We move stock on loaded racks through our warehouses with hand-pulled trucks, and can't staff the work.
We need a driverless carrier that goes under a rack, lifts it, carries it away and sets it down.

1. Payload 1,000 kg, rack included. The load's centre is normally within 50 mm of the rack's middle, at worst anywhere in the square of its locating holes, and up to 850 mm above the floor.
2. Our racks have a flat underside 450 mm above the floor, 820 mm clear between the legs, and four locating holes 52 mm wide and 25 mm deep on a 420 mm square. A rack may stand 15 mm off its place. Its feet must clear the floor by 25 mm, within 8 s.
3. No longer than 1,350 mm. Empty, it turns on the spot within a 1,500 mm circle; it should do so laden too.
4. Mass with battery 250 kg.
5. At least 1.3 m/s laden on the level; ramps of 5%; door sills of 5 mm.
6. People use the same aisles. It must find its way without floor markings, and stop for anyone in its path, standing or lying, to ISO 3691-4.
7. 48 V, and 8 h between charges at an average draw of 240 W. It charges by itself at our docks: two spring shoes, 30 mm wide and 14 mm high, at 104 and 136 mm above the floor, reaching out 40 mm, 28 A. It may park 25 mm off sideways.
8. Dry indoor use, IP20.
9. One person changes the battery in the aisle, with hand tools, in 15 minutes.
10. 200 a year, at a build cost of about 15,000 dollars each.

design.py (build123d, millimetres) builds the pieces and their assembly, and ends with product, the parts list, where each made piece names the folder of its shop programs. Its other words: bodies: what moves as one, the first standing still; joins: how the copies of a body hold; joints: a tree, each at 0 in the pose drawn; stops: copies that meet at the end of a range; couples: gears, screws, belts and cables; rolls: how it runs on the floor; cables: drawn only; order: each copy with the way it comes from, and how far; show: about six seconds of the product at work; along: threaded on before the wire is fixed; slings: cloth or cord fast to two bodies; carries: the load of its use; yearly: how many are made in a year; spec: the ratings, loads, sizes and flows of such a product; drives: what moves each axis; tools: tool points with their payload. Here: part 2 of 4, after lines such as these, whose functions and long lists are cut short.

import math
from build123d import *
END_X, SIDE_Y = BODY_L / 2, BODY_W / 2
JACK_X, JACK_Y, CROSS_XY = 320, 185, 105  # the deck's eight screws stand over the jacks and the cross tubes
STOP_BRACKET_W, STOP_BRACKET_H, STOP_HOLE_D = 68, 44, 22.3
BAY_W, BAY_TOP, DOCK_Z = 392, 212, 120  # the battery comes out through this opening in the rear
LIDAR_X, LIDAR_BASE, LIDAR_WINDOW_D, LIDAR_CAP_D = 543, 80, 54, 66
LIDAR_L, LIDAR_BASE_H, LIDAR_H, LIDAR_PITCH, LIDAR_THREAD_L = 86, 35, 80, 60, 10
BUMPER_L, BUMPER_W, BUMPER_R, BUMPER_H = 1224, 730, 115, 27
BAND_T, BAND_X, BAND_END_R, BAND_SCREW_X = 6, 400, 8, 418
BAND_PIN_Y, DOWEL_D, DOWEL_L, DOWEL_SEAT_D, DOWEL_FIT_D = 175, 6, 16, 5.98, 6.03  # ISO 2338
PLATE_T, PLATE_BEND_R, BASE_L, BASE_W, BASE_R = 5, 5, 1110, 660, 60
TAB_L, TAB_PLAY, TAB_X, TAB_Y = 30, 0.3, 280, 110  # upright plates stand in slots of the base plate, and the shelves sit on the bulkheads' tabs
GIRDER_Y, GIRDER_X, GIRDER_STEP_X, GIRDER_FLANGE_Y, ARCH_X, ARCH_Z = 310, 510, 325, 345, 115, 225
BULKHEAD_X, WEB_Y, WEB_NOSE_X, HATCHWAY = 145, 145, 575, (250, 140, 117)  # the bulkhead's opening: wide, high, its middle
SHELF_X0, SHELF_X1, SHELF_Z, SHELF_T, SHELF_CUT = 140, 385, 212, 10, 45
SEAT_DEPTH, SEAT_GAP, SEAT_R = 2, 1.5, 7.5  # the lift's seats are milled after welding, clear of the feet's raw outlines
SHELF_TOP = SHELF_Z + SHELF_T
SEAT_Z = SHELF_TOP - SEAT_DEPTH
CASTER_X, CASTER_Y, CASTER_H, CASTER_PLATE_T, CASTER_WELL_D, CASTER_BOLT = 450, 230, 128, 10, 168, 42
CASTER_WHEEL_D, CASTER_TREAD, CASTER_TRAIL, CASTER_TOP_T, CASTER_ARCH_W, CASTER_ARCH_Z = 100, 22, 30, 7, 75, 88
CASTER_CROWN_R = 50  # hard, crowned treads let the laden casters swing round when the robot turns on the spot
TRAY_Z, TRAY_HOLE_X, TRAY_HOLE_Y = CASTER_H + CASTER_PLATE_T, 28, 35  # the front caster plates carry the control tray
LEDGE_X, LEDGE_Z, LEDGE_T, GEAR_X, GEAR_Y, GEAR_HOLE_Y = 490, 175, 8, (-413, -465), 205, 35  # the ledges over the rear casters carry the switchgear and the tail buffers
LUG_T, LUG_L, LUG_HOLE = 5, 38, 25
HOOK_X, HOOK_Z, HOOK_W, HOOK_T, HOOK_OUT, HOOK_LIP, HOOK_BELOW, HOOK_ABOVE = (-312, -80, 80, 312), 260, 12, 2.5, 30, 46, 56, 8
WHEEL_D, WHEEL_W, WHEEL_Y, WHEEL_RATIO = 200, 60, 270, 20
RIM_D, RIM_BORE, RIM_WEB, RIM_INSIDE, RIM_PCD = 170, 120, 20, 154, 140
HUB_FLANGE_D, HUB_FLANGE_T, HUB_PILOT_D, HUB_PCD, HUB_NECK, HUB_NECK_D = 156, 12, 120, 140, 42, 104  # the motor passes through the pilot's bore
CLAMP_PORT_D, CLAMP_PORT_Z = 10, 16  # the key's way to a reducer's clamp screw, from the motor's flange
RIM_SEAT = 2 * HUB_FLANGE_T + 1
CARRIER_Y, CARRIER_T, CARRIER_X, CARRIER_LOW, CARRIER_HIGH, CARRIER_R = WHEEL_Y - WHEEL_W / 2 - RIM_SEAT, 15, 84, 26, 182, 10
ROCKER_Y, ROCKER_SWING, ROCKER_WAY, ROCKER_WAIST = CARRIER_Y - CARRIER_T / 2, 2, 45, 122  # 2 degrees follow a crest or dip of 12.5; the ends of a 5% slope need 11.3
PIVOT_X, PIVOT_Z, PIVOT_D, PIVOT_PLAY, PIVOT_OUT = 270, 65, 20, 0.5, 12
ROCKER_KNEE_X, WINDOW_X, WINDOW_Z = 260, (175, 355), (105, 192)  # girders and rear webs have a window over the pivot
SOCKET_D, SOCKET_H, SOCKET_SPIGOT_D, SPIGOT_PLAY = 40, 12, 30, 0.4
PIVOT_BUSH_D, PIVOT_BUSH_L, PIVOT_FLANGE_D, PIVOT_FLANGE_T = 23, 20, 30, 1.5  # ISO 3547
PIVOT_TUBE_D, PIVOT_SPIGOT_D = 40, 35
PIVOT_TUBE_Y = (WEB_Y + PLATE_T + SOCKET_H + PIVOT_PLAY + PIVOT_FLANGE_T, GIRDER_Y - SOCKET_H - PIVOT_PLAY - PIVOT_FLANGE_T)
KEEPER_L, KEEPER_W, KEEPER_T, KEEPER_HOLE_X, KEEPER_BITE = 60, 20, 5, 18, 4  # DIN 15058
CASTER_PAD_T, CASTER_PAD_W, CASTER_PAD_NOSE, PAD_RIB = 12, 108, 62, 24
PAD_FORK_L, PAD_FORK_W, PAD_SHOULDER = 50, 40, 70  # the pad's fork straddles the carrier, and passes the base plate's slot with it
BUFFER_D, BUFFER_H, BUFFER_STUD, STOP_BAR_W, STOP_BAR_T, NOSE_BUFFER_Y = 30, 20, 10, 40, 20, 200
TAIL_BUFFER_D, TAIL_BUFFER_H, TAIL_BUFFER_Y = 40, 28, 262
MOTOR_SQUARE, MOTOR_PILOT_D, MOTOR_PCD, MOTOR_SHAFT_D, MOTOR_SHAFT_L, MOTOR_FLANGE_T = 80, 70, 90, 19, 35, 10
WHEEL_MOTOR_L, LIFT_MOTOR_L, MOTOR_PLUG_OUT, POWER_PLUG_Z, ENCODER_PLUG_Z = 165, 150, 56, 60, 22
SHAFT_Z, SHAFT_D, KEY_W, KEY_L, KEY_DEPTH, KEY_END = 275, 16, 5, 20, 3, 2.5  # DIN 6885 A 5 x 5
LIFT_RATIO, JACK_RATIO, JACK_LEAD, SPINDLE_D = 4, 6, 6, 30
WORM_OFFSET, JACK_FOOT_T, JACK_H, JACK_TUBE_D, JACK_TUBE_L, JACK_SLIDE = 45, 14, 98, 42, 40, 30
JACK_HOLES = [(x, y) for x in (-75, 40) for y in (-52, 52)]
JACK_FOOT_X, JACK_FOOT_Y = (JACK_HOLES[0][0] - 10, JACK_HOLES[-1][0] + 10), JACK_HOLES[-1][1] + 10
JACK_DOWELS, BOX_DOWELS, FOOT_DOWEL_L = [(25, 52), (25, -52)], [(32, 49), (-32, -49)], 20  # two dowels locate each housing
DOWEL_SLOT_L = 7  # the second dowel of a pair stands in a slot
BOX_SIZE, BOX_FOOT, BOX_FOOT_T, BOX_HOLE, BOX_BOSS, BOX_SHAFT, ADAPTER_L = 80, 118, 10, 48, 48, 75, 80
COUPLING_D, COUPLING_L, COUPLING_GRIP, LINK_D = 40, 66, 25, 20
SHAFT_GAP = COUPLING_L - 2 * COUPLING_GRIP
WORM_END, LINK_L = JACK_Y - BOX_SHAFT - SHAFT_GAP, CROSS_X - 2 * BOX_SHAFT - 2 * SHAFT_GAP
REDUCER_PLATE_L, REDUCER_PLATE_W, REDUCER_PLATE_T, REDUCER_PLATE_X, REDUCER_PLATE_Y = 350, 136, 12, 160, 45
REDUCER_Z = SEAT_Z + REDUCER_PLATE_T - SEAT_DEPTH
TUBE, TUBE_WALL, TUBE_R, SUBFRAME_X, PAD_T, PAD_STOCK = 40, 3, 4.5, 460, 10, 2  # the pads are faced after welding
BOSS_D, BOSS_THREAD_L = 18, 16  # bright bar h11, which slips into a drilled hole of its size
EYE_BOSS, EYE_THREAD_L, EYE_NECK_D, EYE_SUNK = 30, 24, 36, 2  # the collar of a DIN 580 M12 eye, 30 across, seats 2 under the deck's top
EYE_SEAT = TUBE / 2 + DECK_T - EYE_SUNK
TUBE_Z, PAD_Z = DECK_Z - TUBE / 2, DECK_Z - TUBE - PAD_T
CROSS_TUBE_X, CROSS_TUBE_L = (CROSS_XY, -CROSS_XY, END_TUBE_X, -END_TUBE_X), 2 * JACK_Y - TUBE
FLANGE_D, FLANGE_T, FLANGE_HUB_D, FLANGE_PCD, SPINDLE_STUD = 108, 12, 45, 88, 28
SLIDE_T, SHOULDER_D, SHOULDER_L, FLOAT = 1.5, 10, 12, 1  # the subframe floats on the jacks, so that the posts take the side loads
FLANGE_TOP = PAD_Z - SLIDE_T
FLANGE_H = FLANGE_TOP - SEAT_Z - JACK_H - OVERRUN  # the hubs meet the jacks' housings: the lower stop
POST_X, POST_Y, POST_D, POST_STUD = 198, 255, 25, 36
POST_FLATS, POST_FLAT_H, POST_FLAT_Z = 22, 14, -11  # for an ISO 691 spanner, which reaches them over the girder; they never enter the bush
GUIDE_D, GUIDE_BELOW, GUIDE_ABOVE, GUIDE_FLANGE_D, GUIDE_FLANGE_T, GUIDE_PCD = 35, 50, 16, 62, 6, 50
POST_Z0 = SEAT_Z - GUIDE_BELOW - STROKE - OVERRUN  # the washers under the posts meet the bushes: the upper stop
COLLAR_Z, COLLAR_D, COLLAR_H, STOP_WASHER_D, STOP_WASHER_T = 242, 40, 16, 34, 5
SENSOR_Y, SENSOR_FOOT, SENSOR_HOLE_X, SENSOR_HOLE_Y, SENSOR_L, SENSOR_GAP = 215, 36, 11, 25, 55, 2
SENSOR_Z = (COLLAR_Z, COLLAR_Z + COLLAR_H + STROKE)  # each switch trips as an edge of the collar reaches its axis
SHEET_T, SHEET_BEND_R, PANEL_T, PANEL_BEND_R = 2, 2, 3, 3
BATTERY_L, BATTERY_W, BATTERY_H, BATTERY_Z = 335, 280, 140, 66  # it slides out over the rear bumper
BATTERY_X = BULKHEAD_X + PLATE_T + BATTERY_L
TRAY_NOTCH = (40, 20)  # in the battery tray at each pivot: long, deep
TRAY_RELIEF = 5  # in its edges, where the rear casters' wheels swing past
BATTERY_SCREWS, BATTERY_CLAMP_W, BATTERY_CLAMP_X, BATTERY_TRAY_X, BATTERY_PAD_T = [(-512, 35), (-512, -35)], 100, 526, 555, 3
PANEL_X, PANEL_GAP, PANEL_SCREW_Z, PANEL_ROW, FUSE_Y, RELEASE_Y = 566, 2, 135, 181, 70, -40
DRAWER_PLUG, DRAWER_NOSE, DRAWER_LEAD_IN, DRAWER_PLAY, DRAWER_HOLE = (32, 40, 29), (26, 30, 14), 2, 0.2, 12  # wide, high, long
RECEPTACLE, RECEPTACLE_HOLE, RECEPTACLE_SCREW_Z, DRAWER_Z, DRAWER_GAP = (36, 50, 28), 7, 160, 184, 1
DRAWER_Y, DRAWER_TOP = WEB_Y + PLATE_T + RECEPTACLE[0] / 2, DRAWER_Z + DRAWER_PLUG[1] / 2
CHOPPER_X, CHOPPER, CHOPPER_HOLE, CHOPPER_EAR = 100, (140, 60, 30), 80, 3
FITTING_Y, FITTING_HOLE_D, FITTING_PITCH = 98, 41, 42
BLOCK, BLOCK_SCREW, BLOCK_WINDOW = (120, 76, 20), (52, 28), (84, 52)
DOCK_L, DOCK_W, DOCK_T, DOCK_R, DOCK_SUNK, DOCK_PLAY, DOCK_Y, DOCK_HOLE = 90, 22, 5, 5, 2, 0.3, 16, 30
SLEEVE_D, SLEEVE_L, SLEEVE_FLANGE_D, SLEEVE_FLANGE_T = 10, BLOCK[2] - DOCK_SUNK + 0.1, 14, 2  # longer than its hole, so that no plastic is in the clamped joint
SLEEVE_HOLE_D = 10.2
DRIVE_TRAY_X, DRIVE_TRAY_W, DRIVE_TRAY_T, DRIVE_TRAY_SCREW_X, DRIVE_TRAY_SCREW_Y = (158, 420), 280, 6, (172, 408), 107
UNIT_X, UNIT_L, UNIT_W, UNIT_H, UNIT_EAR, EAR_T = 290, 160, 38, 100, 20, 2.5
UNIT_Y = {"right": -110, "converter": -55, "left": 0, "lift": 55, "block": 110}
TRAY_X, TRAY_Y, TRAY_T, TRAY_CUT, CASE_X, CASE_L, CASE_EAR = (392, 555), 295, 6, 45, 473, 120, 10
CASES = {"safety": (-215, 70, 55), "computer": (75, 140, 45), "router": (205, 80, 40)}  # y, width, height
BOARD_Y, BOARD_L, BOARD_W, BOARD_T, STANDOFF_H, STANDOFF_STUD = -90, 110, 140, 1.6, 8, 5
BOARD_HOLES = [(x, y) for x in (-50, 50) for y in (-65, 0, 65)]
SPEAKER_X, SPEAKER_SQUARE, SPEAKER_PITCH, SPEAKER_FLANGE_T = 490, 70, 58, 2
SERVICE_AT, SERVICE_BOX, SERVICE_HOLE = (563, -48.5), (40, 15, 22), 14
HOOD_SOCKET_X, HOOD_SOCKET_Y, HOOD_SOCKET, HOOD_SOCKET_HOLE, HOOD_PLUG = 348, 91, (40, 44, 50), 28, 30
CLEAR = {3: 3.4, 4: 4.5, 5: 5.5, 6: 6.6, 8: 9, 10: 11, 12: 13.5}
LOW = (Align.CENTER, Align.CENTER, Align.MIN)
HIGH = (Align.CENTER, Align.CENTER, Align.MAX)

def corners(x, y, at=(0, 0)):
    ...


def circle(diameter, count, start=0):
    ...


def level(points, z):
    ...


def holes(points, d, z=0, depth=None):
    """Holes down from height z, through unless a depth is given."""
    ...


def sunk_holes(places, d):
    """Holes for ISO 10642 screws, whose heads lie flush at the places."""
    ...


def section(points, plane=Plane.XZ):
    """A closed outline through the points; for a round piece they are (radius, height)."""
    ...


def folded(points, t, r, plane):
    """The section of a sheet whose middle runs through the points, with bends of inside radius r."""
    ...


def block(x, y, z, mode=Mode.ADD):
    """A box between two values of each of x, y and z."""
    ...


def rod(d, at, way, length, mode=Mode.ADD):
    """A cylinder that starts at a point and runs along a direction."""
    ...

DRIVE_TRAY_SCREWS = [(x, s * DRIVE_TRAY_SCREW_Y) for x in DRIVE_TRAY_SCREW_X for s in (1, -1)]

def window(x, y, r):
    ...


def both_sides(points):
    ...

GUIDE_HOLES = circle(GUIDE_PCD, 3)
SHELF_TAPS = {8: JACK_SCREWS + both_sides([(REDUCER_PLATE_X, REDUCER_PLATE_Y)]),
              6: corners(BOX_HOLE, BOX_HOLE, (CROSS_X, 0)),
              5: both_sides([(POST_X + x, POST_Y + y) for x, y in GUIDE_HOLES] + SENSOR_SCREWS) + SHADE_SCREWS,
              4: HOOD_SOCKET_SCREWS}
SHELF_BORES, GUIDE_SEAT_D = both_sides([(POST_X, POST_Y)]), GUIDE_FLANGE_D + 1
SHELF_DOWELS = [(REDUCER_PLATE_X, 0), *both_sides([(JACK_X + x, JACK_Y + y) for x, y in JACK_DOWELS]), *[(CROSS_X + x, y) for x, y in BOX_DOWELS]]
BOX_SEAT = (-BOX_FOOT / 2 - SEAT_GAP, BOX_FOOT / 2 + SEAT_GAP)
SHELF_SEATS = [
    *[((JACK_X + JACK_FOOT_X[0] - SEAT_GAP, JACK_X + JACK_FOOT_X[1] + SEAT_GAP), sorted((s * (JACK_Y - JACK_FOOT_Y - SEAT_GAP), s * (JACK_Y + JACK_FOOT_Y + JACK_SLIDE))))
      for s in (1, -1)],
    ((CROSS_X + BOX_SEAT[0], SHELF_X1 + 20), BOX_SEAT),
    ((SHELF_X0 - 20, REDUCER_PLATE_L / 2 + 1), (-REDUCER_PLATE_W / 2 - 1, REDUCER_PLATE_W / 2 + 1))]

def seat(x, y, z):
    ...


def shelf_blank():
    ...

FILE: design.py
def make_jack_shelf():
    with BuildPart() as shelf:
        add(shelf_blank())
        for x, y in SHELF_SEATS:
            extrude(seat(x, y, SHELF_T), -SEAT_DEPTH, mode=Mode.SUBTRACT)
        holes(SHELF_BORES, GUIDE_SEAT_D, SHELF_T, SEAT_DEPTH)
        holes(SHELF_DOWELS, DOWEL_SEAT_D)
        for d, points in SHELF_TAPS.items():
            holes(points, d)
    return shelf.part


def make_stop_bar():
    """It ties the two shelves, and carries the buffer over a wheel carrier."""
    with BuildPart() as bar:
        Box(2 * SHELF_X0, STOP_BAR_W, STOP_BAR_T, align=LOW)
        holes([(0, 0)], 8)
    return bar.part


CASTER_HOLES = corners(CASTER_BOLT, CASTER_BOLT)
TRAY_HOLES = [(s * TRAY_HOLE_X, TRAY_HOLE_Y) for s in (1, -1)]
LEDGE_TAPS = {5: [(x, GEAR_Y + s * GEAR_HOLE_Y) for x in GEAR_X for s in (1, -1)], 8: [(-CASTER_X, TAIL_BUFFER_Y)]}


def make_caster_plate():
    """About the swivel's axis; z = 0 is its middle."""
    with BuildPart() as plate:
        block((SHELF_X1 - CASTER_X, GIRDER_X - CASTER_X), (WEB_Y - CASTER_Y, GIRDER_Y - CASTER_Y), (-CASTER_PLATE_T / 2, CASTER_PLATE_T / 2))
        holes(CASTER_HOLES, 8)
        holes(TRAY_HOLES, 5)
    return plate.part


def make_ledge():
    """The left one; z = 0 is its middle."""
    with BuildPart() as ledge:
        block((-LEDGE_X, -SHELF_X1), (WEB_Y, GIRDER_Y), (-LEDGE_T / 2, LEDGE_T / 2))
        for d, points in LEDGE_TAPS.items():
            holes(points, d)
    return ledge.part


def make_pivot_socket():
    """A gauge sleeve sets each pair apart while it is welded."""
    with BuildPart() as socket:
        Cylinder(SOCKET_D / 2, SOCKET_H, align=LOW)
        Cylinder(SOCKET_SPIGOT_D / 2, PLATE_T, align=HIGH)
        holes([(0, 0)], PIVOT_D)
        chamfer(socket.edges().filter_by(GeomType.CIRCLE).group_by(Axis.Z)[-1], 0.5)
    return socket.part


LUG_FOOT = SIDE_Y - BAND_T - GIRDER_Y - PLATE_T


def lug(hole_d):
    """Its heel is the origin; the leg with the hole runs along x, and its outer face is y = 0."""
    with BuildPart() as angle:
        extrude(folded([(LUG_L, -LUG_T / 2), (LUG_T / 2, -LUG_T / 2), (LUG_T / 2, -LUG_FOOT)], LUG_T, LUG_T, Plane.XY), BUMPER_H / 2, both=True)
        rod(hole_d, (LUG_HOLE, 0, 0), (0, -1, 0), LUG_T, Mode.SUBTRACT)
    return angle.part


def make_bumper_lug():
    """Tapped; two more hold the charge panel."""
    return lug(5)


def make_pin_lug():
    return lug(CLEAR[DOWEL_D])


def make_cable_hook():
    """z = 0 lies on the girder, and y points up from its screw."""
    with BuildPart() as hook:
        block((-HOOK_W / 2, HOOK_W / 2), (-HOOK_BELOW, HOOK_ABOVE), (0, HOOK_T))
        block((-HOOK_W / 2, HOOK_W / 2), (-HOOK_BELOW, HOOK_LIP - HOOK_BELOW), (0, HOOK_OUT))
        block((-HOOK_W, HOOK_W), (HOOK_T - HOOK_BELOW, 0), (HOOK_T, HOOK_OUT - HOOK_T), Mode.SUBTRACT)
        holes([(0, 0)], CLEAR[4])
    return hook.part


# ================================================================ casters
def make_caster_top():
    with BuildPart() as top:
        with BuildSketch():
            RectangleRounded(2 * CASTER_BOLT + 24, 2 * CASTER_BOLT + 24, 12)
        extrude(amount=-CASTER_TOP_T)
        revolve(section([(0, 0), (42, 0), (42, -14), (12, -14), (12, -18), (30, -18), (30, -23), (0, -23)]), Axis.Z)
        holes(CASTER_HOLES, CLEAR[8])
    return top.part


CASTER_AXLE = (-CASTER_TRAIL, 0, CASTER_WHEEL_D / 2 - CASTER_H)


def make_caster_fork():
    x, _, z = CASTER_AXLE
    with BuildPart() as fork:
        revolve(section([(12.05, -14.02), (40, -14.02), (40, -27), (0, -27), (0, -23.05), (30.05, -23.05), (30.05, -17.95), (12.05, -17.95)]), Axis.Z)
        with BuildSketch(Plane.XZ):
            Polygon((32, -26), (-38, -26), (x - 17, z), (x + 14, z - 9), align=None)
            with Locations((x, z)):
                Circle(17.5)
                Circle(8.02, mode=Mode.SUBTRACT)
        extrude(amount=8, both=True)
    return fork.part


def make_caster_wheels():
    """Both wheels on their axle, which lies along z."""
    middle = 8.5 + CASTER_TREAD / 2
    with BuildPart() as wheels:
        with BuildSketch(Plane.XZ) as tread:
            with Locations((CASTER_WHEEL_D / 2 - CASTER_CROWN_R, middle)):
                Circle(CASTER_CROWN_R)
            with Locations((0, middle)):
                Rectangle(CASTER_WHEEL_D, CASTER_TREAD, align=(Align.MIN, Align.CENTER), mode=Mode.INTERSECT)
            fillet(tread.vertices().group_by(Axis.X)[-1], 3)
        revolve(axis=Axis.Z)
        holes([(0, 0)], CASTER_WHEEL_D - 24, 8.5 + CASTER_TREAD, 4)
        Cylinder(8, 7.5 + CASTER_TREAD, align=LOW)
        mirror(about=Plane.XY)
    return wheels.part


# ================================================================ rockers and drive units
# A unit's z runs outward along the wheel's axis from the carrier's outer face, and its y points up.
HUB_HOLES, RIM_HOLES, MOTOR_HOLES = circle(HUB_PCD, 6), circle(RIM_PCD, 8, 22.5), circle(MOTOR_PCD, 4, 45)
AXLE = (0, WHEEL_D / 2)
CARRIER_HOLES = [(x, y + AXLE[1]) for x, y in HUB_HOLES]


def make_wheel_carrier():
    """The rocker's arm, from the drive wheel to the rear caster: x as in the robot, y its height over the floor, z = 0 its middle."""
    pad_x, pad_top, cut = CASTER_PAD_NOSE - CASTER_X, CASTER_H + CASTER_PAD_T, 38
    upper = [(CARRIER_X, CARRIER_HIGH - cut), (CARRIER_X - cut, CARRIER_HIGH), (cut - CARRIER_X, CARRIER_HIGH), (-ARCH_X - 10, ROCKER_WAIST),
             (-ROCKER_KNEE_X, ROCKER_WAIST), (pad_x + cut, pad_top + PAD_RIB), (pad_x - 15, pad_top + PAD_RIB)]
    fork = [(-CASTER_X - 25, pad_top + 8), (-CASTER_X - 25, pad_top), (pad_x, pad_top)]
    lower = [(pad_x, CASTER_H - 20), (pad_x + 25, CASTER_ARCH_Z), (-PIVOT_X - 30, CARRIER_LOW), (CARRIER_X - cut, CARRIER_LOW), (CARRIER_X, CARRIER_LOW + cut)]
    with BuildPart() as carrier:
        with BuildSketch() as plan:
            Polygon(*upper, *fork, *lower, align=None)
            fillet([v for v in plan.vertices() if (round(v.X), round(v.Y)) not in fork], CARRIER_R)
        extrude(amount=CARRIER_T / 2, both=True)
        holes([AXLE], HUB_PILOT_D)
        holes(CARRIER_HOLES, CLEAR[8])
        holes([(-PIVOT_X, PIVOT_Z)], PIVOT_SPIGOT_D + SPIGOT_PLAY)
    return carrier.part


def make_caster_pad():
    """The left one, about the swivel's axis; z = 0 is its middle. It is welded under the carrier's tail, and its fork to both of the carrier's sides, above and below."""
    half, y, tip = CASTER_PAD_W / 2, ROCKER_Y - CASTER_Y, CASTER_PAD_NOSE + PAD_FORK_L
    inner, outer = y - PAD_FORK_W / 2, y + PAD_FORK_W / 2
    with BuildPart() as pad:
        with BuildSketch() as plan:
            Polygon((-half, -half), (half, -half), (PAD_SHOULDER, inner), (tip, inner), (tip, outer), (PAD_SHOULDER, outer), (half, half), (-half, half), align=None)
            fillet(plan.vertices(), CARRIER_R)
            with Locations((CASTER_PAD_NOSE, y)):
                Rectangle(PAD_FORK_L, CARRIER_T + TAB_PLAY, align=(Align.MIN, Align.CENTER), mode=Mode.SUBTRACT)
        extrude(amount=CASTER_PAD_T / 2, both=True)
        holes(CASTER_HOLES, 8)
    return pad.part


def bush_section(bore, steps):
    """A bush's half section: steps are (diameter, from, to), and the ends have lead-ins of 0.5."""
    outside = [(d / 2, z) for d, *ends in steps for z in ends]
    (r0, z0), (r1, z1), r = outside[0], outside[-1], bore / 2
    return section([(r0 - 0.5, z0), (r0, z0 + 0.5), *outside[1:-1], (r1, z1 - 0.5), (r1 - 0.5, z1), (r + 0.5, z1), (r, z1 - 0.5), (r, z0 + 0.5), (r + 0.5, z0)])


PIVOT_TUBE_STEPS = [(PIVOT_SPIGOT_D, PIVOT_TUBE_Y[0] - CARRIER_Y, 0), (PIVOT_TUBE_D, 0, PIVOT_TUBE_Y[1] - CARRIER_Y)]


def make_pivot_tube():
    """z = 0 is the shoulder that lies on the carrier's outer face."""
    with BuildPart() as tube_:
        revolve(bush_section(PIVOT_BUSH_D, PIVOT_TUBE_STEPS), Axis.Z)
    return tube_.part


def make_pivot_bush():
    """z = 0 is the underside of its flange; the bore is as pressed in."""
    with BuildPart() as bush:
        Cylinder(PIVOT_BUSH_D / 2 + 0.02, PIVOT_BUSH_L, align=HIGH)
        Cylinder(PIVOT_FLANGE_D / 2, PIVOT_FLANGE_T, align=LOW)
        holes([(0, 0)], PIVOT_D + 0.04)
    return bush.part


PIVOT_FIT, PIVOT_L, KEEPER_SLOT_W = PIVOT_D - 0.02, GIRDER_Y + PLATE_T - WEB_Y, KEEPER_T + 0.4


def make_pivot_pin():
    """z = 0 is the girder's outer face; the keeper's slot faces y."""
    with BuildPart() as pin:
        rod(PIVOT_FIT, (0, 0, -PIVOT_L), (0, 0, 1), PIVOT_L + PIVOT_OUT)
        chamfer(pin.edges().filter_by(GeomType.CIRCLE), 1)
        block((-PIVOT_D, PIVOT_D), (PIVOT_D / 2 - KEEPER_BITE - 0.2, PIVOT_D), ((KEEPER_T - KEEPER_SLOT_W) / 2, (KEEPER_T + KEEPER_SLOT_W) / 2), Mode.SUBTRACT)
    return pin.part


KEEPER_HOLES = [(KEEPER_HOLE_X, 0), (-KEEPER_HOLE_X, 0)]


def make_keeper():
    with BuildPart() as keeper:
        with BuildSketch():
            RectangleRounded(KEEPER_L, KEEPER_W, 3)
        extrude(amount=KEEPER_T)
        holes(KEEPER_HOLES, CLEAR[5])
    return keeper.part


def washer(bore, d, t):
    with BuildPart() as ring:
        Cylinder(d / 2, t, align=LOW)
        holes([(0, 0)], bore)
    return ring.part


def rubber_buffer(d, height, stud_d):
    with BuildPart() as buffer:
        Cylinder(d / 2, height, align=LOW)
        Cylinder(stud_d / 2, BUFFER_STUD, align=HIGH)
    return buffer.part


def keyed_bore(d, key, start, length):
    """A bore along z with a DIN 6885 keyway toward y."""
    rod(d, (0, 0, start), (0, 0, 1), length, Mode.SUBTRACT)
    block((-key / 2, key / 2), (0, d / 2 + key / 2 - 0.2), (start, start + length), Mode.SUBTRACT)


def fitted_key(d, key, middle, length):
    """The key with which a shaft along z is sold."""
    with BuildSketch(Plane.ZX) as slot:
        with Locations((middle, 0)):
            SlotOverall(length, key)
    extrude(slot.sketch, d / 2 + key / 2 - 0.5)


def motor_case(length):
    """Servo motor with brake and encoder; z = 0 is its flange, and the plugs face +x."""
    half = MOTOR_SQUARE / 2
    with BuildPart() as case:
        with BuildSketch():
            Rectangle(MOTOR_SQUARE, MOTOR_SQUARE)
            Circle(MOTOR_PCD / 2 + 7, mode=Mode.INTERSECT)
        extrude(amount=-length)
        with Locations(*corners(half, half)):
            block((-15, 15), (-15, 15), (-MOTOR_FLANGE_T, -length), Mode.SUBTRACT)
        for z in (length - 2 * ENCODER_PLUG_Z, length - 2 * ENCODER_PLUG_Z - 30):  # seams of the encoder cap and the brake
            block((-half, half), (-half, half), (-z, -z - 1), Mode.SUBTRACT)
            rod(MOTOR_SQUARE - 8, (0, 0, -z), (0, 0, -1), 1)
        Cylinder(MOTOR_PILOT_D / 2, 3, align=LOW)
        rod(24, (half - 1, 0, -POWER_PLUG_Z), (1, 0, 0), MOTOR_PLUG_OUT - half + 1)
        rod(16, (half - 1, 0, ENCODER_PLUG_Z - length), (1, 0, 0), MOTOR_PLUG_OUT - half + 1)
        holes(MOTOR_HOLES, CLEAR[5])
        holes([(0, 0)], 20.04, 3, length - 12)
        holes([(0, 0)], 45, -19.9, length - 99.8)
    return case.part


def motor_rotor(length):
    with BuildPart() as rotor:
        rod(20, (0, 0, 3), (0, 0, -1), length - 13)
        rod(44, (0, 0, -20), (0, 0, -1), length - 100)
        Cylinder(MOTOR_SHAFT_D / 2, MOTOR_SHAFT_L, align=LOW)
        fitted_key(MOTOR_SHAFT_D, 6, MOTOR_SHAFT_L / 2 + 3, 25)
    return rotor.part


def make_hub_reducer():
    pilot = HUB_PILOT_D / 2 - 0.08
    with BuildPart() as fixed:
        revolve(section([(18.02, 4 - HUB_NECK), (MOTOR_PILOT_D / 2 + 0.02, 4 - HUB_NECK), (MOTOR_PILOT_D / 2 + 0.02, -HUB_NECK), (HUB_NECK_D / 2, -HUB_NECK),
                         (HUB_NECK_D / 2, -CARRIER_T), (pilot - 1, -CARRIER_T), (pilot, 1 - CARRIER_T), (pilot, 0), (HUB_FLANGE_D / 2, 0), (HUB_FLANGE_D / 2, HUB_FLANGE_T),
                         (42, HUB_FLANGE_T), (42, 30), (48, 30), (48, 48), (18.02, 48)]), Axis.Z)
        rod(CLAMP_PORT_D, (0, 0, CLAMP_PORT_Z - HUB_NECK), (0, 1, 0), HUB_NECK_D, Mode.SUBTRACT)
        holes(HUB_HOLES, 8)
        holes(MOTOR_HOLES, 5, 14 - HUB_NECK, 14)
    return fixed.part


def make_wheel_hub():
    z0, top = RIM_SEAT - HUB_FLANGE_T, RIM_SEAT + WHEEL_W - 4
    with BuildPart() as hub:
        revolve(section([(42.02, z0), (HUB_FLANGE_D / 2, z0), (HUB_FLANGE_D / 2, RIM_SEAT), (RIM_BORE / 2 - 0.02, RIM_SEAT), (RIM_BORE / 2 - 0.02, top - 2), (RIM_BORE / 2 - 2, top),
                         (0, top), (0, 68.5), (10.5, 68.5), (10.5, 48.05), (48.02, 48.05), (48.02, 29.95), (42.02, 29.95)]), Axis.Z)
        holes(RIM_HOLES, 6)
    return hub.part


def make_sun_shaft():
    with BuildPart() as sun:
        rod(36, (0, 0, 5 - HUB_NECK), (0, 0, 1), HUB_NECK + 42)
        rod(20, (0, 0, 0), (0, 0, 1), 68)
        keyed_bore(MOTOR_SHAFT_D, 6, -HUB_NECK, MOTOR_SHAFT_L + 1)
    return sun.part


RIM_FIT = RIM_D - 0.15  # the tyre's steel band is bonded on with retaining compound


def make_wheel_rim():
    r, bore, inside = RIM_FIT / 2, RIM_BORE / 2, RIM_INSIDE / 2
    with BuildPart() as rim:
        revolve(section([(bore + 1, 0), (r - 1, 0), (r, 1), (r, WHEEL_W - 1), (r - 1, WHEEL_W), (inside, WHEEL_W), (inside, RIM_WEB), (bore, RIM_WEB), (bore, 1)]), Axis.Z)
        holes(RIM_HOLES, CLEAR[6])
    return rim.part


def make_tyre():
    with BuildPart() as tyre:
        Cylinder(WHEEL_D / 2, WHEEL_W, align=LOW)
        fillet(tyre.edges().filter_by(GeomType.CIRCLE), 8)
        holes([(0, 0)], RIM_D)
    return tyre.part

# ================================================================ lift
SHAFT_H, REDUCER_H = SHAFT_Z - SEAT_Z, SHAFT_Z - REDUCER_Z
BOX_HOLES, FLANGE_HOLES = corners(BOX_HOLE, BOX_HOLE), circle(FLANGE_PCD, 4, 45)
REDUCER_PLATE_HOLES, REDUCER_PLATE_DOWELS = corners(REDUCER_PLATE_X, REDUCER_PLATE_Y), [(REDUCER_PLATE_X, 0), (-REDUCER_PLATE_X, 0)]
REDUCER_DOWELS = [(y, -x) for x, y in BOX_DOWELS]  # its input faces left
KEY_AT = KEY_END + KEY_L / 2


def dowel_holes(points, z, t):
    """Through a foot of thickness t that stands at height z: a hole for the first dowel, and for the second a slot that points at the first."""
    (x0, y0), (x1, y1) = points
    holes([(x0, y0)], DOWEL_FIT_D)
    with BuildSketch(Plane.XY.offset(z)) as slot:
        with Locations((x1, y1)):
            SlotOverall(DOWEL_SLOT_L, DOWEL_FIT_D, rotation=math.degrees(math.atan2(y0 - y1, x0 - x1)))
    extrude(slot.sketch, t, mode=Mode.SUBTRACT)


def gearbox(height):
    """A right-angle gearbox on its foot, about its shafts' crossing: the through shaft lies along y, the input toward -x."""
    half = BOX_SIZE / 2
    with BuildPart() as box:
        block((-half, half), (-half, half), (-height, half))
        fillet(box.edges().filter_by(Axis.Z), 5)
        with BuildSketch(Plane.XY.offset(-height)):
            RectangleRounded(BOX_FOOT, BOX_FOOT, 8)
        extrude(amount=BOX_FOOT_T)
        for way in ((0, 1, 0), (0, -1, 0), (-1, 0, 0)):
            rod(52, (0, 0, 0), way, BOX_BOSS)
        Box(62, 62, 62, mode=Mode.SUBTRACT)
        for way in ((0, 1, 0), (0, -1, 0), (-1, 0, 0)):
            rod(20.04, (0, 0, 0), way, BOX_BOSS, Mode.SUBTRACT)
        holes(BOX_HOLES, CLEAR[6])
        dowel_holes(BOX_DOWELS, -height, BOX_FOOT_T)
    return box.part


def make_bevel_box():
    return gearbox(SHAFT_H)


def make_lift_reducer():
    with BuildPart() as reducer:
        add(gearbox(REDUCER_H))
        with BuildSketch(Plane.YZ.offset(-BOX_BOSS)):
            Circle(33)
        extrude(amount=BOX_BOSS + 14 - ADAPTER_L)
        with BuildSketch(Plane.YZ.offset(-ADAPTER_L)):
            RectangleRounded(MOTOR_SQUARE, MOTOR_SQUARE, 8)
        extrude(amount=14)
        rod(36.04, (-ADAPTER_L, 0, 0), (1, 0, 0), ADAPTER_L - BOX_SIZE / 2, Mode.SUBTRACT)
        rod(MOTOR_PILOT_D + 0.04, (-ADAPTER_L, 0, 0), (1, 0, 0), 4, Mode.SUBTRACT)
        rod(CLAMP_PORT_D, (CLAMP_PORT_Z + 5 - ADAPTER_L, 0, 0), (0, 0, 1), MOTOR_SQUARE, Mode.SUBTRACT)
        for y, z in MOTOR_HOLES:
            rod(5, (-ADAPTER_L, y, z), (1, 0, 0), 14, Mode.SUBTRACT)
    return reducer.part


def through_shaft(ratio):
    """Along z, with its crown wheel; the teeth are not drawn."""
    with BuildPart() as shaft:
        Cylinder(SHAFT_D / 2, 2 * BOX_SHAFT)
        Cylinder(10, 2 * (BOX_SHAFT - COUPLING_GRIP))
        revolve(section([(0, 18 / ratio), (18, 18 / ratio), (27, 27 / ratio), (27, 30.9), (0, 30.9)]), Axis.Z)
        rod(28, (0, 0, -30.9), (0, 0, 1), 3)
        for s in (1, -1):
            fitted_key(SHAFT_D, KEY_W, s * (BOX_SHAFT - KEY_AT), KEY_L)
    return shaft.part


def pinion_section(ratio):
    return section([(0, 18), (18 / ratio - 0.5, 18), (27 / ratio - 0.5, 27), (27 / ratio - 0.5, 28), (14, 28), (14, 30.9), (10, 30.9), (10, BOX_BOSS + 2), (0, BOX_BOSS + 2)])


def make_bevel_pinion():
    with BuildPart() as pinion:
        revolve(pinion_section(1), Axis.Z)
        rod(SHAFT_D, (0, 0, BOX_BOSS), (0, 0, 1), BOX_SHAFT - BOX_BOSS)
        fitted_key(SHAFT_D, KEY_W, BOX_SHAFT - KEY_AT, KEY_L)
    return pinion.part


def make_reducer_pinion():
    with BuildPart() as pinion:
        revolve(pinion_section(LIFT_RATIO), Axis.Z)
        rod(36, (0, 0, ADAPTER_L - 5), (0, 0, -1), ADAPTER_L - 5.1 - BOX_SIZE / 2)
        keyed_bore(MOTOR_SHAFT_D, 6, ADAPTER_L - MOTOR_SHAFT_L - 1, MOTOR_SHAFT_L)
    return pinion.part


def reducer_plate_blank():
    with BuildPart() as plate:
        with BuildSketch():
            RectangleRounded(REDUCER_PLATE_L, REDUCER_PLATE_W, 8)
            for s in (1, -1):
                window((s * (BOX_FOOT / 2 + 15), s * (SHELF_X0 - 5)), (-48, 48), 10)
        extrude(amount=REDUCER_PLATE_T)
    return plate.part


def make_reducer_plate():
    with BuildPart() as plate:
        add(reducer_plate_blank())
        extrude(seat(BOX_SEAT, BOX_SEAT, REDUCER_PLATE_T), -SEAT_DEPTH, mode=Mode.SUBTRACT)
        holes(REDUCER_PLATE_HOLES, CLEAR[8])
        dowel_holes(REDUCER_PLATE_DOWELS, 0, REDUCER_PLATE_T)
        holes(REDUCER_DOWELS, DOWEL_SEAT_D)
        holes(BOX_HOLES, 6)
    return plate.part


def make_coupling():
    # two hubs, their clamp screws and the spider as one solid
    with BuildPart() as coupling:
        Cylinder(COUPLING_D / 2, COUPLING_L)
        with BuildSketch(Plane.XY.offset(-SHAFT_GAP / 2)):  # the spider's teeth, between the jaws
            with PolarLocations(COUPLING_D / 2, 6):
                Rectangle(2, 7)
        extrude(amount=SHAFT_GAP, mode=Mode.SUBTRACT)
        for start in (-COUPLING_L / 2, SHAFT_GAP / 2 - 1):
            keyed_bore(SHAFT_D, KEY_W, start, COUPLING_GRIP + 1)
    return coupling.part


LINK_FIT = SHAFT_D - 0.02


def make_link_shaft():
    with BuildPart() as shaft:
        Cylinder(LINK_FIT / 2, LINK_L)
        chamfer(shaft.edges().filter_by(GeomType.CIRCLE), 0.5)
        Cylinder(LINK_D / 2, LINK_L - 2 * COUPLING_GRIP)
        with BuildSketch(Plane.ZX.offset(SHAFT_D / 2 - KEY_DEPTH)):
            with GridLocations(LINK_L - 2 * KEY_AT, 0, 2, 1):
                SlotOverall(KEY_L, KEY_W)
        extrude(amount=SHAFT_D, mode=Mode.SUBTRACT)
    return shaft.part


def make_key():
    with BuildPart() as key:
        with BuildSketch(Plane.ZX):
            SlotOverall(KEY_L, KEY_W)
        extrude(amount=KEY_W)
    return key.part


def make_jack_housing():
    """z = 0 is the foot's underside, on the spindle's axis; the worm lies along y."""
    worm = (-WORM_OFFSET, 0, SHAFT_H)
    with BuildPart() as housing:
        block((-WORM_OFFSET - 22, 47), (-42, 42), (0, JACK_H - 8))
        fillet(housing.edges().filter_by(Axis.Z), 12)
        with BuildSketch():
            with Locations((sum(JACK_FOOT_X) / 2, 0)):
                RectangleRounded(JACK_FOOT_X[1] - JACK_FOOT_X[0], 2 * JACK_FOOT_Y, 10)
        extrude(amount=JACK_FOOT_T)
        Cylinder(31, JACK_H, align=LOW)
        Cylinder(JACK_TUBE_D / 2, JACK_TUBE_L, align=HIGH)
        for s in (1, -1):
            rod(40, worm, (0, s, 0), 52)
            rod(20.04, worm, (0, s, 0), 52, Mode.SUBTRACT)
            rod(27, worm, (0, s, 0), 25.1, Mode.SUBTRACT)
        holes([(0, 0)], SPINDLE_D + 0.08, JACK_H, JACK_H + JACK_TUBE_L - 3)
        holes([(0, 0)], 44.04, SHAFT_H + 28.05, 56.07)
        holes([(0, 0)], 68, SHAFT_H + 12, 24)
        holes(JACK_HOLES, CLEAR[8])
        dowel_holes(JACK_DOWELS, 0, JACK_FOOT_T)
    return housing.part


def make_jack_worm():
    with BuildPart() as worm:
        Cylinder(SHAFT_D / 2, 2 * WORM_END)
        Cylinder(10, 2 * (WORM_END - COUPLING_GRIP))
        Cylinder(12.5, 50)
        for s in (1, -1):
            fitted_key(SHAFT_D, KEY_W, s * (WORM_END - KEY_AT), KEY_L)
    return worm.part


def make_jack_wheel():
    """The bronze worm wheel, which is the spindle's nut."""
    with BuildPart() as wheel:
        Cylinder(WORM_OFFSET - 13, 20)
        Cylinder(22, 56)
        holes([(0, 0)], SPINDLE_D + 0.08)
    return wheel.part


def make_jack_spindle():
    """z = 0 is the shoulder under its M20 end."""
    with BuildPart() as spindle:
        Cylinder(SPINDLE_D / 2, FLANGE_TOP - FLANGE_H - SEAT_Z + JACK_TUBE_L - 8, align=HIGH)
        Cylinder(10, SPINDLE_STUD, align=LOW)
    return spindle.part


FLANGE_SET_Z = (FLANGE_H - FLANGE_T) / 2


def make_jack_flange():
    with BuildPart() as flange:
        Cylinder(FLANGE_HUB_D / 2, FLANGE_H, align=LOW)
        rod(FLANGE_D, (0, 0, FLANGE_H), (0, 0, -1), FLANGE_T)
        holes([(0, 0)], 20)
        holes(FLANGE_HOLES, 8)
        rod(6, (0, 0, FLANGE_SET_Z), (1, 0, 0), FLANGE_HUB_D, Mode.SUBTRACT)
    return flange.part


def make_slide_disc():
    """PTFE, between a jack's flange and its pad."""
    with BuildPart() as disc:
        Cylinder(FLANGE_D / 2, SLIDE_T, align=LOW)
        holes(FLANGE_HOLES, SHOULDER_D + 0.4)
    return disc.part


POST_FIT, POST_THREAD_L = POST_D - 0.02, 20


def make_guide_post():
    """z = 0 is the shoulder under its M16 end."""
    with BuildPart() as post:
        Cylinder(POST_FIT / 2, PAD_Z - POST_Z0, align=HIGH)
        Cylinder(8, POST_STUD, align=LOW)
        ends = post.edges().filter_by(GeomType.CIRCLE).sort_by(Axis.Z)
        chamfer([ends[0], ends[-1]], 1)
        rod(10, (0, 0, POST_Z0 - PAD_Z), (0, 0, 1), POST_THREAD_L, Mode.SUBTRACT)
        with Locations(*[(s * (POST_FLATS + POST_D) / 2, 0, POST_FLAT_Z) for s in (1, -1)]):
            Box(POST_D, POST_D, POST_FLAT_H, mode=Mode.SUBTRACT)
    return post.part


GUIDE_BORE = POST_D + 0.08
GUIDE_STEPS = [(GUIDE_D - 0.05, -GUIDE_BELOW, 0), (GUIDE_FLANGE_D, 0, GUIDE_FLANGE_T), (GUIDE_D, GUIDE_FLANGE_T, GUIDE_ABOVE)]


def make_guide_bush():
    with BuildPart() as bush:
        revolve(bush_section(GUIDE_BORE, GUIDE_STEPS), Axis.Z)
        holes(GUIDE_HOLES, CLEAR[5])
    return bush.part


COLLAR_BORE, COLLAR_STEPS = POST_D + 0.04, [(COLLAR_D, 0, COLLAR_H)]


def make_switch_collar():
    with BuildPart() as collar:
        revolve(bush_section(COLLAR_BORE, COLLAR_STEPS), Axis.Z)
        rod(8, (0, 0, COLLAR_H / 2), (1, 0, 0), COLLAR_D, Mode.SUBTRACT)
    return collar.part


def make_stop_washer():
    return washer(CLEAR[10], STOP_WASHER_D, STOP_WASHER_T)


def make_sensor_bracket():
    """y = 0 is the face toward the post."""
    with BuildPart() as bracket:
        middle = [(SENSOR_FOOT, SHEET_T / 2), (SHEET_T / 2, SHEET_T / 2), (SHEET_T / 2, SENSOR_Z[1] - SHELF_TOP + 16)]
        extrude(folded(middle, SHEET_T, SHEET_BEND_R, Plane.YZ), SENSOR_HOLE_X + 8, both=True)
        holes([(s * SENSOR_HOLE_X, SENSOR_HOLE_Y) for s in (1, -1)], CLEAR[5])
        with BuildSketch(Plane.XZ):
            with Locations(*[(0, z - SHELF_TOP) for z in SENSOR_Z]):
                SlotCenterToCenter(6, 12.4, rotation=90)
        extrude(amount=-SHEET_T, mode=Mode.SUBTRACT)
    return bracket.part


def make_lift_switch():
    """z = 0 is the sensing face."""
    with BuildPart() as switch:
        Cylinder(6, SENSOR_L - 10, align=LOW)  # M12 x 1 barrel, IEC 60947-5-2
        Cylinder(4.5, SENSOR_L, align=LOW)
    return switch.part


# ================================================================ subframe
def tube(length, along):
    with BuildPart() as bar:
        with BuildSketch(Plane.YZ):
            RectangleRounded(TUBE, TUBE, TUBE_R)
            RectangleRounded(TUBE - 2 * TUBE_WALL, TUBE - 2 * TUBE_WALL, TUBE_R - TUBE_WALL, mode=Mode.SUBTRACT)
        extrude(amount=length / 2, both=True)
        holes([(s * along, 0) for s in (1, -1)], BOSS_D)
    return bar.part


def make_long_tube():
    return tube(2 * SUBFRAME_X, JACK_X)


def make_cross_tube():
    return tube(CROSS_TUBE_L, CROSS_XY)


PAD_POST, PAD_POST_D = (POST_X - JACK_X, POST_Y - JACK_Y), 16.5


def jack_pad_blank():
    (x, y), r = PAD_POST, FLANGE_D / 2 - 6
    with BuildPart() as pad:
        with BuildSketch(Plane.XY.offset(-PAD_T / 2)) as plan:
            Polygon((r, -r), (r, r), (-r, r), (x + 24, y + 24), (x - 24, y + 24), (x - 24, -TUBE / 2 - 8), (-r, -r), align=None)
            fillet(plan.vertices(), 12)
        extrude(amount=PAD_T + PAD_STOCK)
    return pad.part


def make_jack_pad():
    """About the spindle's axis; z = 0 is its middle."""
    with BuildPart() as pad:
        add(jack_pad_blank())
        split(bisect_by=Plane.XY.offset(PAD_T / 2), keep=Keep.BOTTOM)
        holes(FLANGE_HOLES, SHOULDER_D + 2 * FLOAT)
        holes([PAD_POST], PAD_POST_D)
    return pad.part


def make_deck_boss():
    """It passes through a tube, so that a deck screw clamps solid steel."""
    with BuildPart() as boss:
        Cylinder(BOSS_D / 2, TUBE)
        holes([(0, 0)], 8, TUBE / 2, BOSS_THREAD_L)
    return boss.part


def make_eye_boss():
    """Its neck rises into the deck's hole, so that an eye's ring stands clear of the rim."""
    with BuildPart() as boss:
        Box(EYE_BOSS, EYE_BOSS, TUBE)
        with BuildSketch():
            Rectangle(EYE_BOSS, EYE_BOSS)
            Circle(EYE_NECK_D / 2, mode=Mode.INTERSECT)
        extrude(amount=EYE_SEAT)
        holes([(0, 0)], 12, EYE_SEAT, EYE_THREAD_L)
    return boss.part


# ================================================================ electrics
UNIT_HOLE, CASE_HOLE = UNIT_L / 2 + UNIT_EAR, CASE_L / 2 + CASE_EAR
UNIT_SCREWS = [(UNIT_X + s * UNIT_HOLE, y) for y in UNIT_Y.values() for s in (1, -1)]
CASE_SCREWS = [(CASE_X + s * CASE_HOLE, y) for y, _, _ in CASES.values() for s in (1, -1)]
STANDOFFS = [(CASE_X + x, BOARD_Y + y) for x, y in BOARD_HOLES]
TRAY_SCREWS = both_sides([(CASTER_X + x, CASTER_Y + y) for x, y in TRAY_HOLES])
PLUG_H = 10
# Where the sockets of each unit lie, in its own x and y on its top
DRIVE_PLUGS = {"supply": (-60, 0), "speed": (-25, 0), "logic in": (2, 9), "logic out": (2, -9), "can in": (30, -9), "can out": (30, 9), "stop in": (58, -9), "stop out": (58, 9)}
DRIVE_MOTOR_Z, DRIVE_ENCODER_Z = 80, 35
CONVERTER_PLUGS = {"in": (-45, 0), "drives": (-12, 0), "out": (70, 0)}
CHOPPER_PLUGS = {"bus": (45, 0)}
BLOCK_PLUGS = {"chopper": (-62, 9), "plus": (-40, 9), "minus": (-22, 9), "feed": (-4, 9), "converter": (-35, -9), "right": (-10, -9), "left": (15, -9), "lift": (45, -9)}
SAFETY_PLUGS = {name: (x, y) for y, names in ((-18, ("rear lidar", "rear edge", "contactor", "right stops", "release", "front edge")), (0, ("brakes",)),
                                              (18, ("right speed", "left speed", "drives", "left stops", "front lidar", "board")))
                for name, x in zip(names, (-50, -30, -10, 10, 30, 50))}
COMPUTER_PLUGS = {"board": (45, 15), "speaker": (-48, 15), "router": (0, 45)}
ROUTER_PLUGS = {"rear lidar": (-45, 25), "rear antenna": (-20, 25), "front antenna": (45, 25), "service": (-44, 2),
                "front lidar": (-38, -20), "computer": (0, -20), "board": (41, -20)}
# y and z on the battery's rear face
BATTERY_POLES = {"plus": (70, 188), "minus": (124, 188), "charge plus": (-124, 188), "charge minus": (-97, 188), "can": (-70, 188)}
CONVERTER_H, BLOCK_H, CONTACTOR_H, FUSE_H, PRECHARGE_H, POLE_H, POLE_Y = 85, 50, 58, 28, 32, 12, 14


def case(length, width, height, hole, plugs, fins=0, plug=14, ear=EAR_T):
    """A bought unit on two ears, with its sockets on top and cooling ribs along its sides."""
    with BuildPart() as unit:
        Box(length, width, height, align=LOW)
        fillet(unit.edges().filter_by(Axis.Z), 2)
        if fins:
            with Locations((0, 0, height / 2)):
                with GridLocations(length / (fins + 1), width, fins, 2):
                    Box(5, 8, height - 12, mode=Mode.SUBTRACT)
        with BuildSketch():
            RectangleRounded(2 * hole + 14, min(width - 6, 50), 4)
        extrude(amount=ear)
        holes([(hole, 0), (-hole, 0)], CLEAR[4])
        with Locations(*level(plugs.values(), height)):
            Box(plug, plug, PLUG_H, align=LOW)
    return unit.part


def make_servo_drive():
    with BuildPart() as drive:
        add(case(UNIT_L, UNIT_W, UNIT_H, UNIT_HOLE, DRIVE_PLUGS, 14))
        for z, size in ((DRIVE_MOTOR_Z, 24), (DRIVE_ENCODER_Z, 16)):
            block((-UNIT_L / 2, -UNIT_L / 2 - PLUG_H), (-8, 8), (z - size / 2, z + size / 2))
    return drive.part


def make_converter():
    return case(UNIT_L, UNIT_W, CONVERTER_H, UNIT_HOLE, CONVERTER_PLUGS, 9)


def make_distribution_block():
    return case(UNIT_L, UNIT_W, BLOCK_H, UNIT_HOLE, BLOCK_PLUGS)


def make_brake_chopper():
    """The base plate takes its heat."""
    return case(*CHOPPER, CHOPPER_HOLE, CHOPPER_PLUGS, 9, ear=CHOPPER_EAR)


def make_safety_controller():
    return case(CASE_L, *CASES["safety"][1:], CASE_HOLE, SAFETY_PLUGS)


def make_computer():
    return case(CASE_L, *CASES["computer"][1:], CASE_HOLE, COMPUTER_PLUGS, 10)


def make_router():
    return case(CASE_L, *CASES["router"][1:], CASE_HOLE, ROUTER_PLUGS)


def make_hood_socket():
    """The leads of one side of the hood end in one keyed plug, which goes in from above."""
    return case(*HOOD_SOCKET, HOOD_SOCKET_HOLE, {"hood": (0, 0)}, plug=HOOD_PLUG)


def make_drive_tray():
    with BuildPart() as tray:
        with BuildSketch():
            with Locations((sum(DRIVE_TRAY_X) / 2, 0)):
                RectangleRounded(DRIVE_TRAY_X[1] - DRIVE_TRAY_X[0], DRIVE_TRAY_W, 8)
        extrude(amount=DRIVE_TRAY_T)
        holes(DRIVE_TRAY_SCREWS, CLEAR[4])
        holes(UNIT_SCREWS, 4)
    return tray.part


def make_control_tray():
    x0, x1 = TRAY_X
    half = [(x1, TRAY_Y - TRAY_CUT), (x1 - TRAY_CUT, TRAY_Y), (x0, TRAY_Y)]
    with BuildPart() as tray:
        with BuildSketch() as plan:
            Polygon(*half, *[(x, -y) for x, y in half[::-1]], align=None)
            fillet(plan.vertices(), 6)
            window((CASE_X - 35, CASE_X + 35), (BOARD_Y - 55, BOARD_Y + 55), 10)
        extrude(amount=TRAY_T)
        holes(TRAY_SCREWS, CLEAR[5])
        holes(CASE_SCREWS, 4)
        holes(STANDOFFS, 3)
    return tray.part


def make_interface_board():
    with BuildPart() as board:
        Box(BOARD_L, BOARD_W, BOARD_T, align=LOW)
        holes(BOARD_HOLES, 3.2)
    return board.part


def make_standoff():
    with BuildPart() as standoff:
        with BuildSketch():
            RegularPolygon(2.75, 6, major_radius=False)
        extrude(amount=STANDOFF_H)
        Cylinder(1.5, STANDOFF_STUD, align=HIGH)
        holes([(0, 0)], 3, STANDOFF_H, 6)
    return standoff.part


def make_speaker():
    with BuildPart() as speaker:
        with BuildSketch():
            RectangleRounded(SPEAKER_SQUARE, SPEAKER_SQUARE, 6)
        extrude(amount=SPEAKER_FLANGE_T)
        revolve(section([(0, 0), (32, 0), (32, 6), (19, 20), (19, 32), (0, 32)]), Axis.Z)
        Cone(28, 10, 14, align=LOW, mode=Mode.SUBTRACT)
        holes(corners(SPEAKER_PITCH / 2, SPEAKER_PITCH / 2), CLEAR[4])
    return speaker.part


def make_battery():
    """In its place, with z = 0 at its underside; the clamp presses it against the bulkhead."""
    with BuildPart() as battery:
        block((-BATTERY_X, BATTERY_L - BATTERY_X), (-BATTERY_W / 2, BATTERY_W / 2), (0, BATTERY_H))
        fillet(battery.edges().filter_by(Axis.X), 4)
        for y, z in BATTERY_POLES.values():  # shrouded plugs
            rod(18, (-BATTERY_X, y, z - BATTERY_Z), (-1, 0, 0), POLE_H)
        for s in (1, -1):  # grips
            block((-BATTERY_X, 20 - BATTERY_X), (s * 62, s * 128), (20, 45), Mode.SUBTRACT)
    return battery.part


def make_battery_tray():
    """The floor of the battery's bay, welded between the rear webs; z = 0 is its top."""
    with BuildPart() as tray:
        block((-BATTERY_TRAY_X, -BULKHEAD_X - PLATE_T), (-WEB_Y, WEB_Y), (-PANEL_T, 0))
        with BuildSketch():  # notches keep the weld off the pivot sockets, and let their reamer run out
            with Locations(*both_sides([(-PIVOT_X, WEB_Y)])):
                RectangleRounded(TRAY_NOTCH[0], 2 * TRAY_NOTCH[1], 5)
            with Locations(*both_sides([(-CASTER_X, WEB_Y)])):
                RectangleRounded(CASTER_ARCH_W, 2 * TRAY_RELIEF, 3)
        extrude(amount=-PANEL_T, mode=Mode.SUBTRACT)
        holes(BATTERY_SCREWS, CLEAR[5])
    return tray.part


def make_battery_clamp():
    x, z = -BATTERY_X - PANEL_T / 2 - BATTERY_PAD_T, BATTERY_H + PANEL_T / 2
    with BuildPart() as clamp:
        extrude(folded([(-BATTERY_CLAMP_X, PANEL_T / 2), (x, PANEL_T / 2), (x, z), (x + 30, z)], PANEL_T, PANEL_BEND_R, Plane.XZ), BATTERY_CLAMP_W / 2, both=True)
        with BuildSketch():
            with Locations(*BATTERY_SCREWS):
                SlotCenterToCenter(4, CLEAR[5])  # to set the pad's squeeze
        extrude(amount=PANEL_T, mode=Mode.SUBTRACT)
    return clamp.part


def make_battery_pad():
    with BuildPart() as pad:
        with BuildSketch():
            RectangleRounded(BATTERY_CLAMP_W - 10, BATTERY_H - 30, 5)
        extrude(amount=BATTERY_PAD_T)
    return pad.part


def switchgear_foot(width):
    with BuildSketch() as foot:
        RectangleRounded(width, 2 * GEAR_HOLE_Y + 14, 6)
        with GridLocations(0, 2 * GEAR_HOLE_Y, 1, 2):
            Circle(CLEAR[5] / 2, mode=Mode.SUBTRACT)
    return foot.sketch


def make_contactor():
    with BuildPart() as contactor:
        extrude(switchgear_foot(40), PANEL_T)
        Cylinder(25, CONTACTOR_H, align=LOW)
        for s in (1, -1):
            rod(10, (0, s * POLE_Y, CONTACTOR_H), (0, 0, 1), POLE_H)
        block((-20, -29), (-6, 6), (34, 46))  # the plug of the coil and the mirror contact
    return contactor.part


def switchgear_box(height):
    with BuildPart() as gear:
        extrude(switchgear_foot(34), PANEL_T)
        Box(30, 54, height, align=LOW)
        for s in (1, -1):
            rod(10, (0, s * POLE_Y, height), (0, 0, 1), POLE_H)
    return gear.part


def make_fuse_holder():
    return switchgear_box(FUSE_H)


def make_precharge_unit():
    with BuildPart() as precharge:
        add(switchgear_box(PRECHARGE_H))
        block((6, 14), (-27, -33), (20, 30))  # the relay's plug
    return precharge.part


# On the charge panel z points to the rear from its outer face, x to the right and y up.
FITTING_HOLES = corners(FITTING_PITCH / 2, FITTING_PITCH / 2)
FITTING_SCREWS = [(s * FITTING_Y + x, y) for s in (1, -1) for x, y in FITTING_HOLES]
PANEL_FACE = Plane((-PANEL_X, 0, DOCK_Z), x_dir=(0, -1, 0), z_dir=(-1, 0, 0))
DOCK_HOLES = corners(DOCK_HOLE, DOCK_Y)
PANEL_SCREWS = [(s * (WEB_Y + PLATE_T + LUG_HOLE), PANEL_SCREW_Z - DOCK_Z) for s in (1, -1)]
FUSE_SCREWS = [(s * GEAR_HOLE_Y - FUSE_Y, PANEL_ROW - DOCK_Z) for s in (1, -1)]
RELEASE_AT = (-RELEASE_Y, PANEL_ROW - DOCK_Z)
DRAWER_HOLES = [(0, DRAWER_HOLE), (0, -DRAWER_HOLE)]
DRAWER_SCREWS = corners(DRAWER_Y, DRAWER_HOLE, (0, DRAWER_Z - DOCK_Z))
FITTING_DEPTH, RELEASE_DEPTH, RELEASE_BODY_D = 36, 36, 19


def make_charge_panel():
    """A shallow tray that fills the skirt's opening; with its two screws out it pulls right off, with the fuse on it dead, and opens the way to the battery."""
    y, low, high = BAY_W / 2 - PANEL_GAP, BATTERY_Z, BAY_TOP - PANEL_GAP
    x, half, relief = PANEL_T / 2 - PANEL_X, PANEL_T / 2, PANEL_T + PANEL_BEND_R + 1
    with BuildPart() as panel:
        extrude(folded([(-END_X, low + half), (x, low + half), (x, high - half), (-END_X, high - half)], PANEL_T, PANEL_BEND_R, Plane.XZ), y - relief, both=True)
        sides = folded([(-END_X, half - y), (x, half - y), (x, y - half), (-END_X, y - half)], PANEL_T, PANEL_BEND_R, Plane.XY.offset(low + relief))
        extrude(sides, high - low - 2 * relief, dir=(0, 0, 1))
        with BuildSketch(PANEL_FACE):
            RectangleRounded(*BLOCK_WINDOW, 5)
            for points, d in (([(FITTING_Y, 0), (-FITTING_Y, 0)], FITTING_HOLE_D), (FITTING_SCREWS + DRAWER_SCREWS, CLEAR[4]), ([RELEASE_AT], STOP_HOLE_D),
                              (corners(*BLOCK_SCREW) + PANEL_SCREWS + FUSE_SCREWS, CLEAR[5])):
                with Locations(*points):
                    Circle(d / 2)
        extrude(amount=-PANEL_T, mode=Mode.SUBTRACT)
    return panel.part


def make_drawer_plug():
    """z = 0 lies on the back of the charge panel, and y points up; its leads enter from the side."""
    with BuildPart() as plug_:
        Box(*DRAWER_PLUG, align=LOW)
        with Locations((0, 0, DRAWER_PLUG[2])):
            Box(*DRAWER_NOSE[:2], DRAWER_GAP + DRAWER_NOSE[2], align=LOW)
        chamfer(plug_.edges().group_by(Axis.Z)[-1], DRAWER_LEAD_IN)
        holes(DRAWER_HOLES, 4, 9, 9)
    return plug_.part


def make_receptacle():
    """About the middle of its length, on the plug's axis; the mouth faces -z, and the screws cross a rail under it."""
    w, h, length = RECEPTACLE
    with BuildPart() as receptacle:
        with Locations((0, DRAWER_TOP - DRAWER_Z - h / 2)):
            Box(w, h, length)
        with Locations((0, 0, -length / 2)):
            Box(DRAWER_NOSE[0] + DRAWER_PLAY, DRAWER_NOSE[1] + DRAWER_PLAY, DRAWER_NOSE[2] + DRAWER_GAP, align=LOW, mode=Mode.SUBTRACT)
        for s in (1, -1):
            rod(CLEAR[4], (-w / 2, RECEPTACLE_SCREW_Z - DRAWER_Z, s * RECEPTACLE_HOLE), (1, 0, 0), w, Mode.SUBTRACT)
    return receptacle.part


def make_release_switch():
    with BuildPart() as switch:
        Cylinder(14.5, 8, align=LOW)
        block((-1, 1), (-4, 4), (2, 8), Mode.SUBTRACT)
        Cylinder(11, 16, align=HIGH)  # M22 x 1.5 barrel, IEC 60947-5-1
        Cylinder(RELEASE_BODY_D / 2, RELEASE_DEPTH, align=HIGH)
    return switch.part


def dock_outline(z, play=0):
    with BuildSketch(Plane.XY.offset(z)) as bar:
        RectangleRounded(DOCK_L + 2 * play, DOCK_W + 2 * play, DOCK_R + play)
    return bar.sketch


def make_contact_block():
    with BuildPart() as insulator:
        Box(*BLOCK, align=LOW)
        for s in (1, -1):
            extrude(dock_outline(BLOCK[2], DOCK_PLAY).moved(Pos(0, s * DOCK_Y)), -DOCK_SUNK, mode=Mode.SUBTRACT)
        holes(DOCK_HOLES, SLEEVE_HOLE_D)
        holes(corners(*BLOCK_SCREW), 5)
    return insulator.part


def make_dock_contact():
    with BuildPart() as contact:
        extrude(dock_outline(0), DOCK_T)
        sunk_holes([(s * DOCK_HOLE, 0, DOCK_T) for s in (1, -1)], 5)
    return contact.part


def make_dock_sleeve():
    """It leads the current from a contact to the ring lug on its flange; z = 0 bears on the contact."""
    with BuildPart() as sleeve:
        Cylinder(SLEEVE_D / 2, SLEEVE_L, align=LOW)
        rod(SLEEVE_FLANGE_D, (0, 0, SLEEVE_L), (0, 0, 1), SLEEVE_FLANGE_T)
        holes([(0, 0)], CLEAR[5])
    return sleeve.part

def panel_fitting():
    with BuildPart() as fitting:
        with BuildSketch():
            RectangleRounded(FITTING_PITCH + 12, FITTING_PITCH + 12, 6)
        extrude(amount=PANEL_T)
        Cylinder(FITTING_HOLE_D / 2 - 0.5, FITTING_DEPTH, align=HIGH)
        Cylinder(18, 10, align=LOW)
        holes(FITTING_HOLES, CLEAR[4])
        for s in (1, -1):
            rod(8, (s * 11, 0, -FITTING_DEPTH), (0, 0, -1), POLE_H)
    return fitting.part


def make_main_switch():
    with BuildPart() as switch:
        add(panel_fitting())
        block((-5, 5), (-17, 17), (10, 24))
    return switch.part


def make_charge_socket():
    with BuildPart() as socket:
        add(panel_fitting())
        holes([(7, 0), (-7, 0)], 9, 10, 25)
    return socket.part


LIDAR_SCREWS = corners(LIDAR_PITCH / 2, LIDAR_PITCH / 2, (LIDAR_X, 0))
SERVICE_HOLES = [(SERVICE_HOLE, 0), (-SERVICE_HOLE, 0)]
SERVICE_SCREWS = [(SERVICE_AT[0] + x, SERVICE_AT[1]) for x, _ in SERVICE_HOLES]
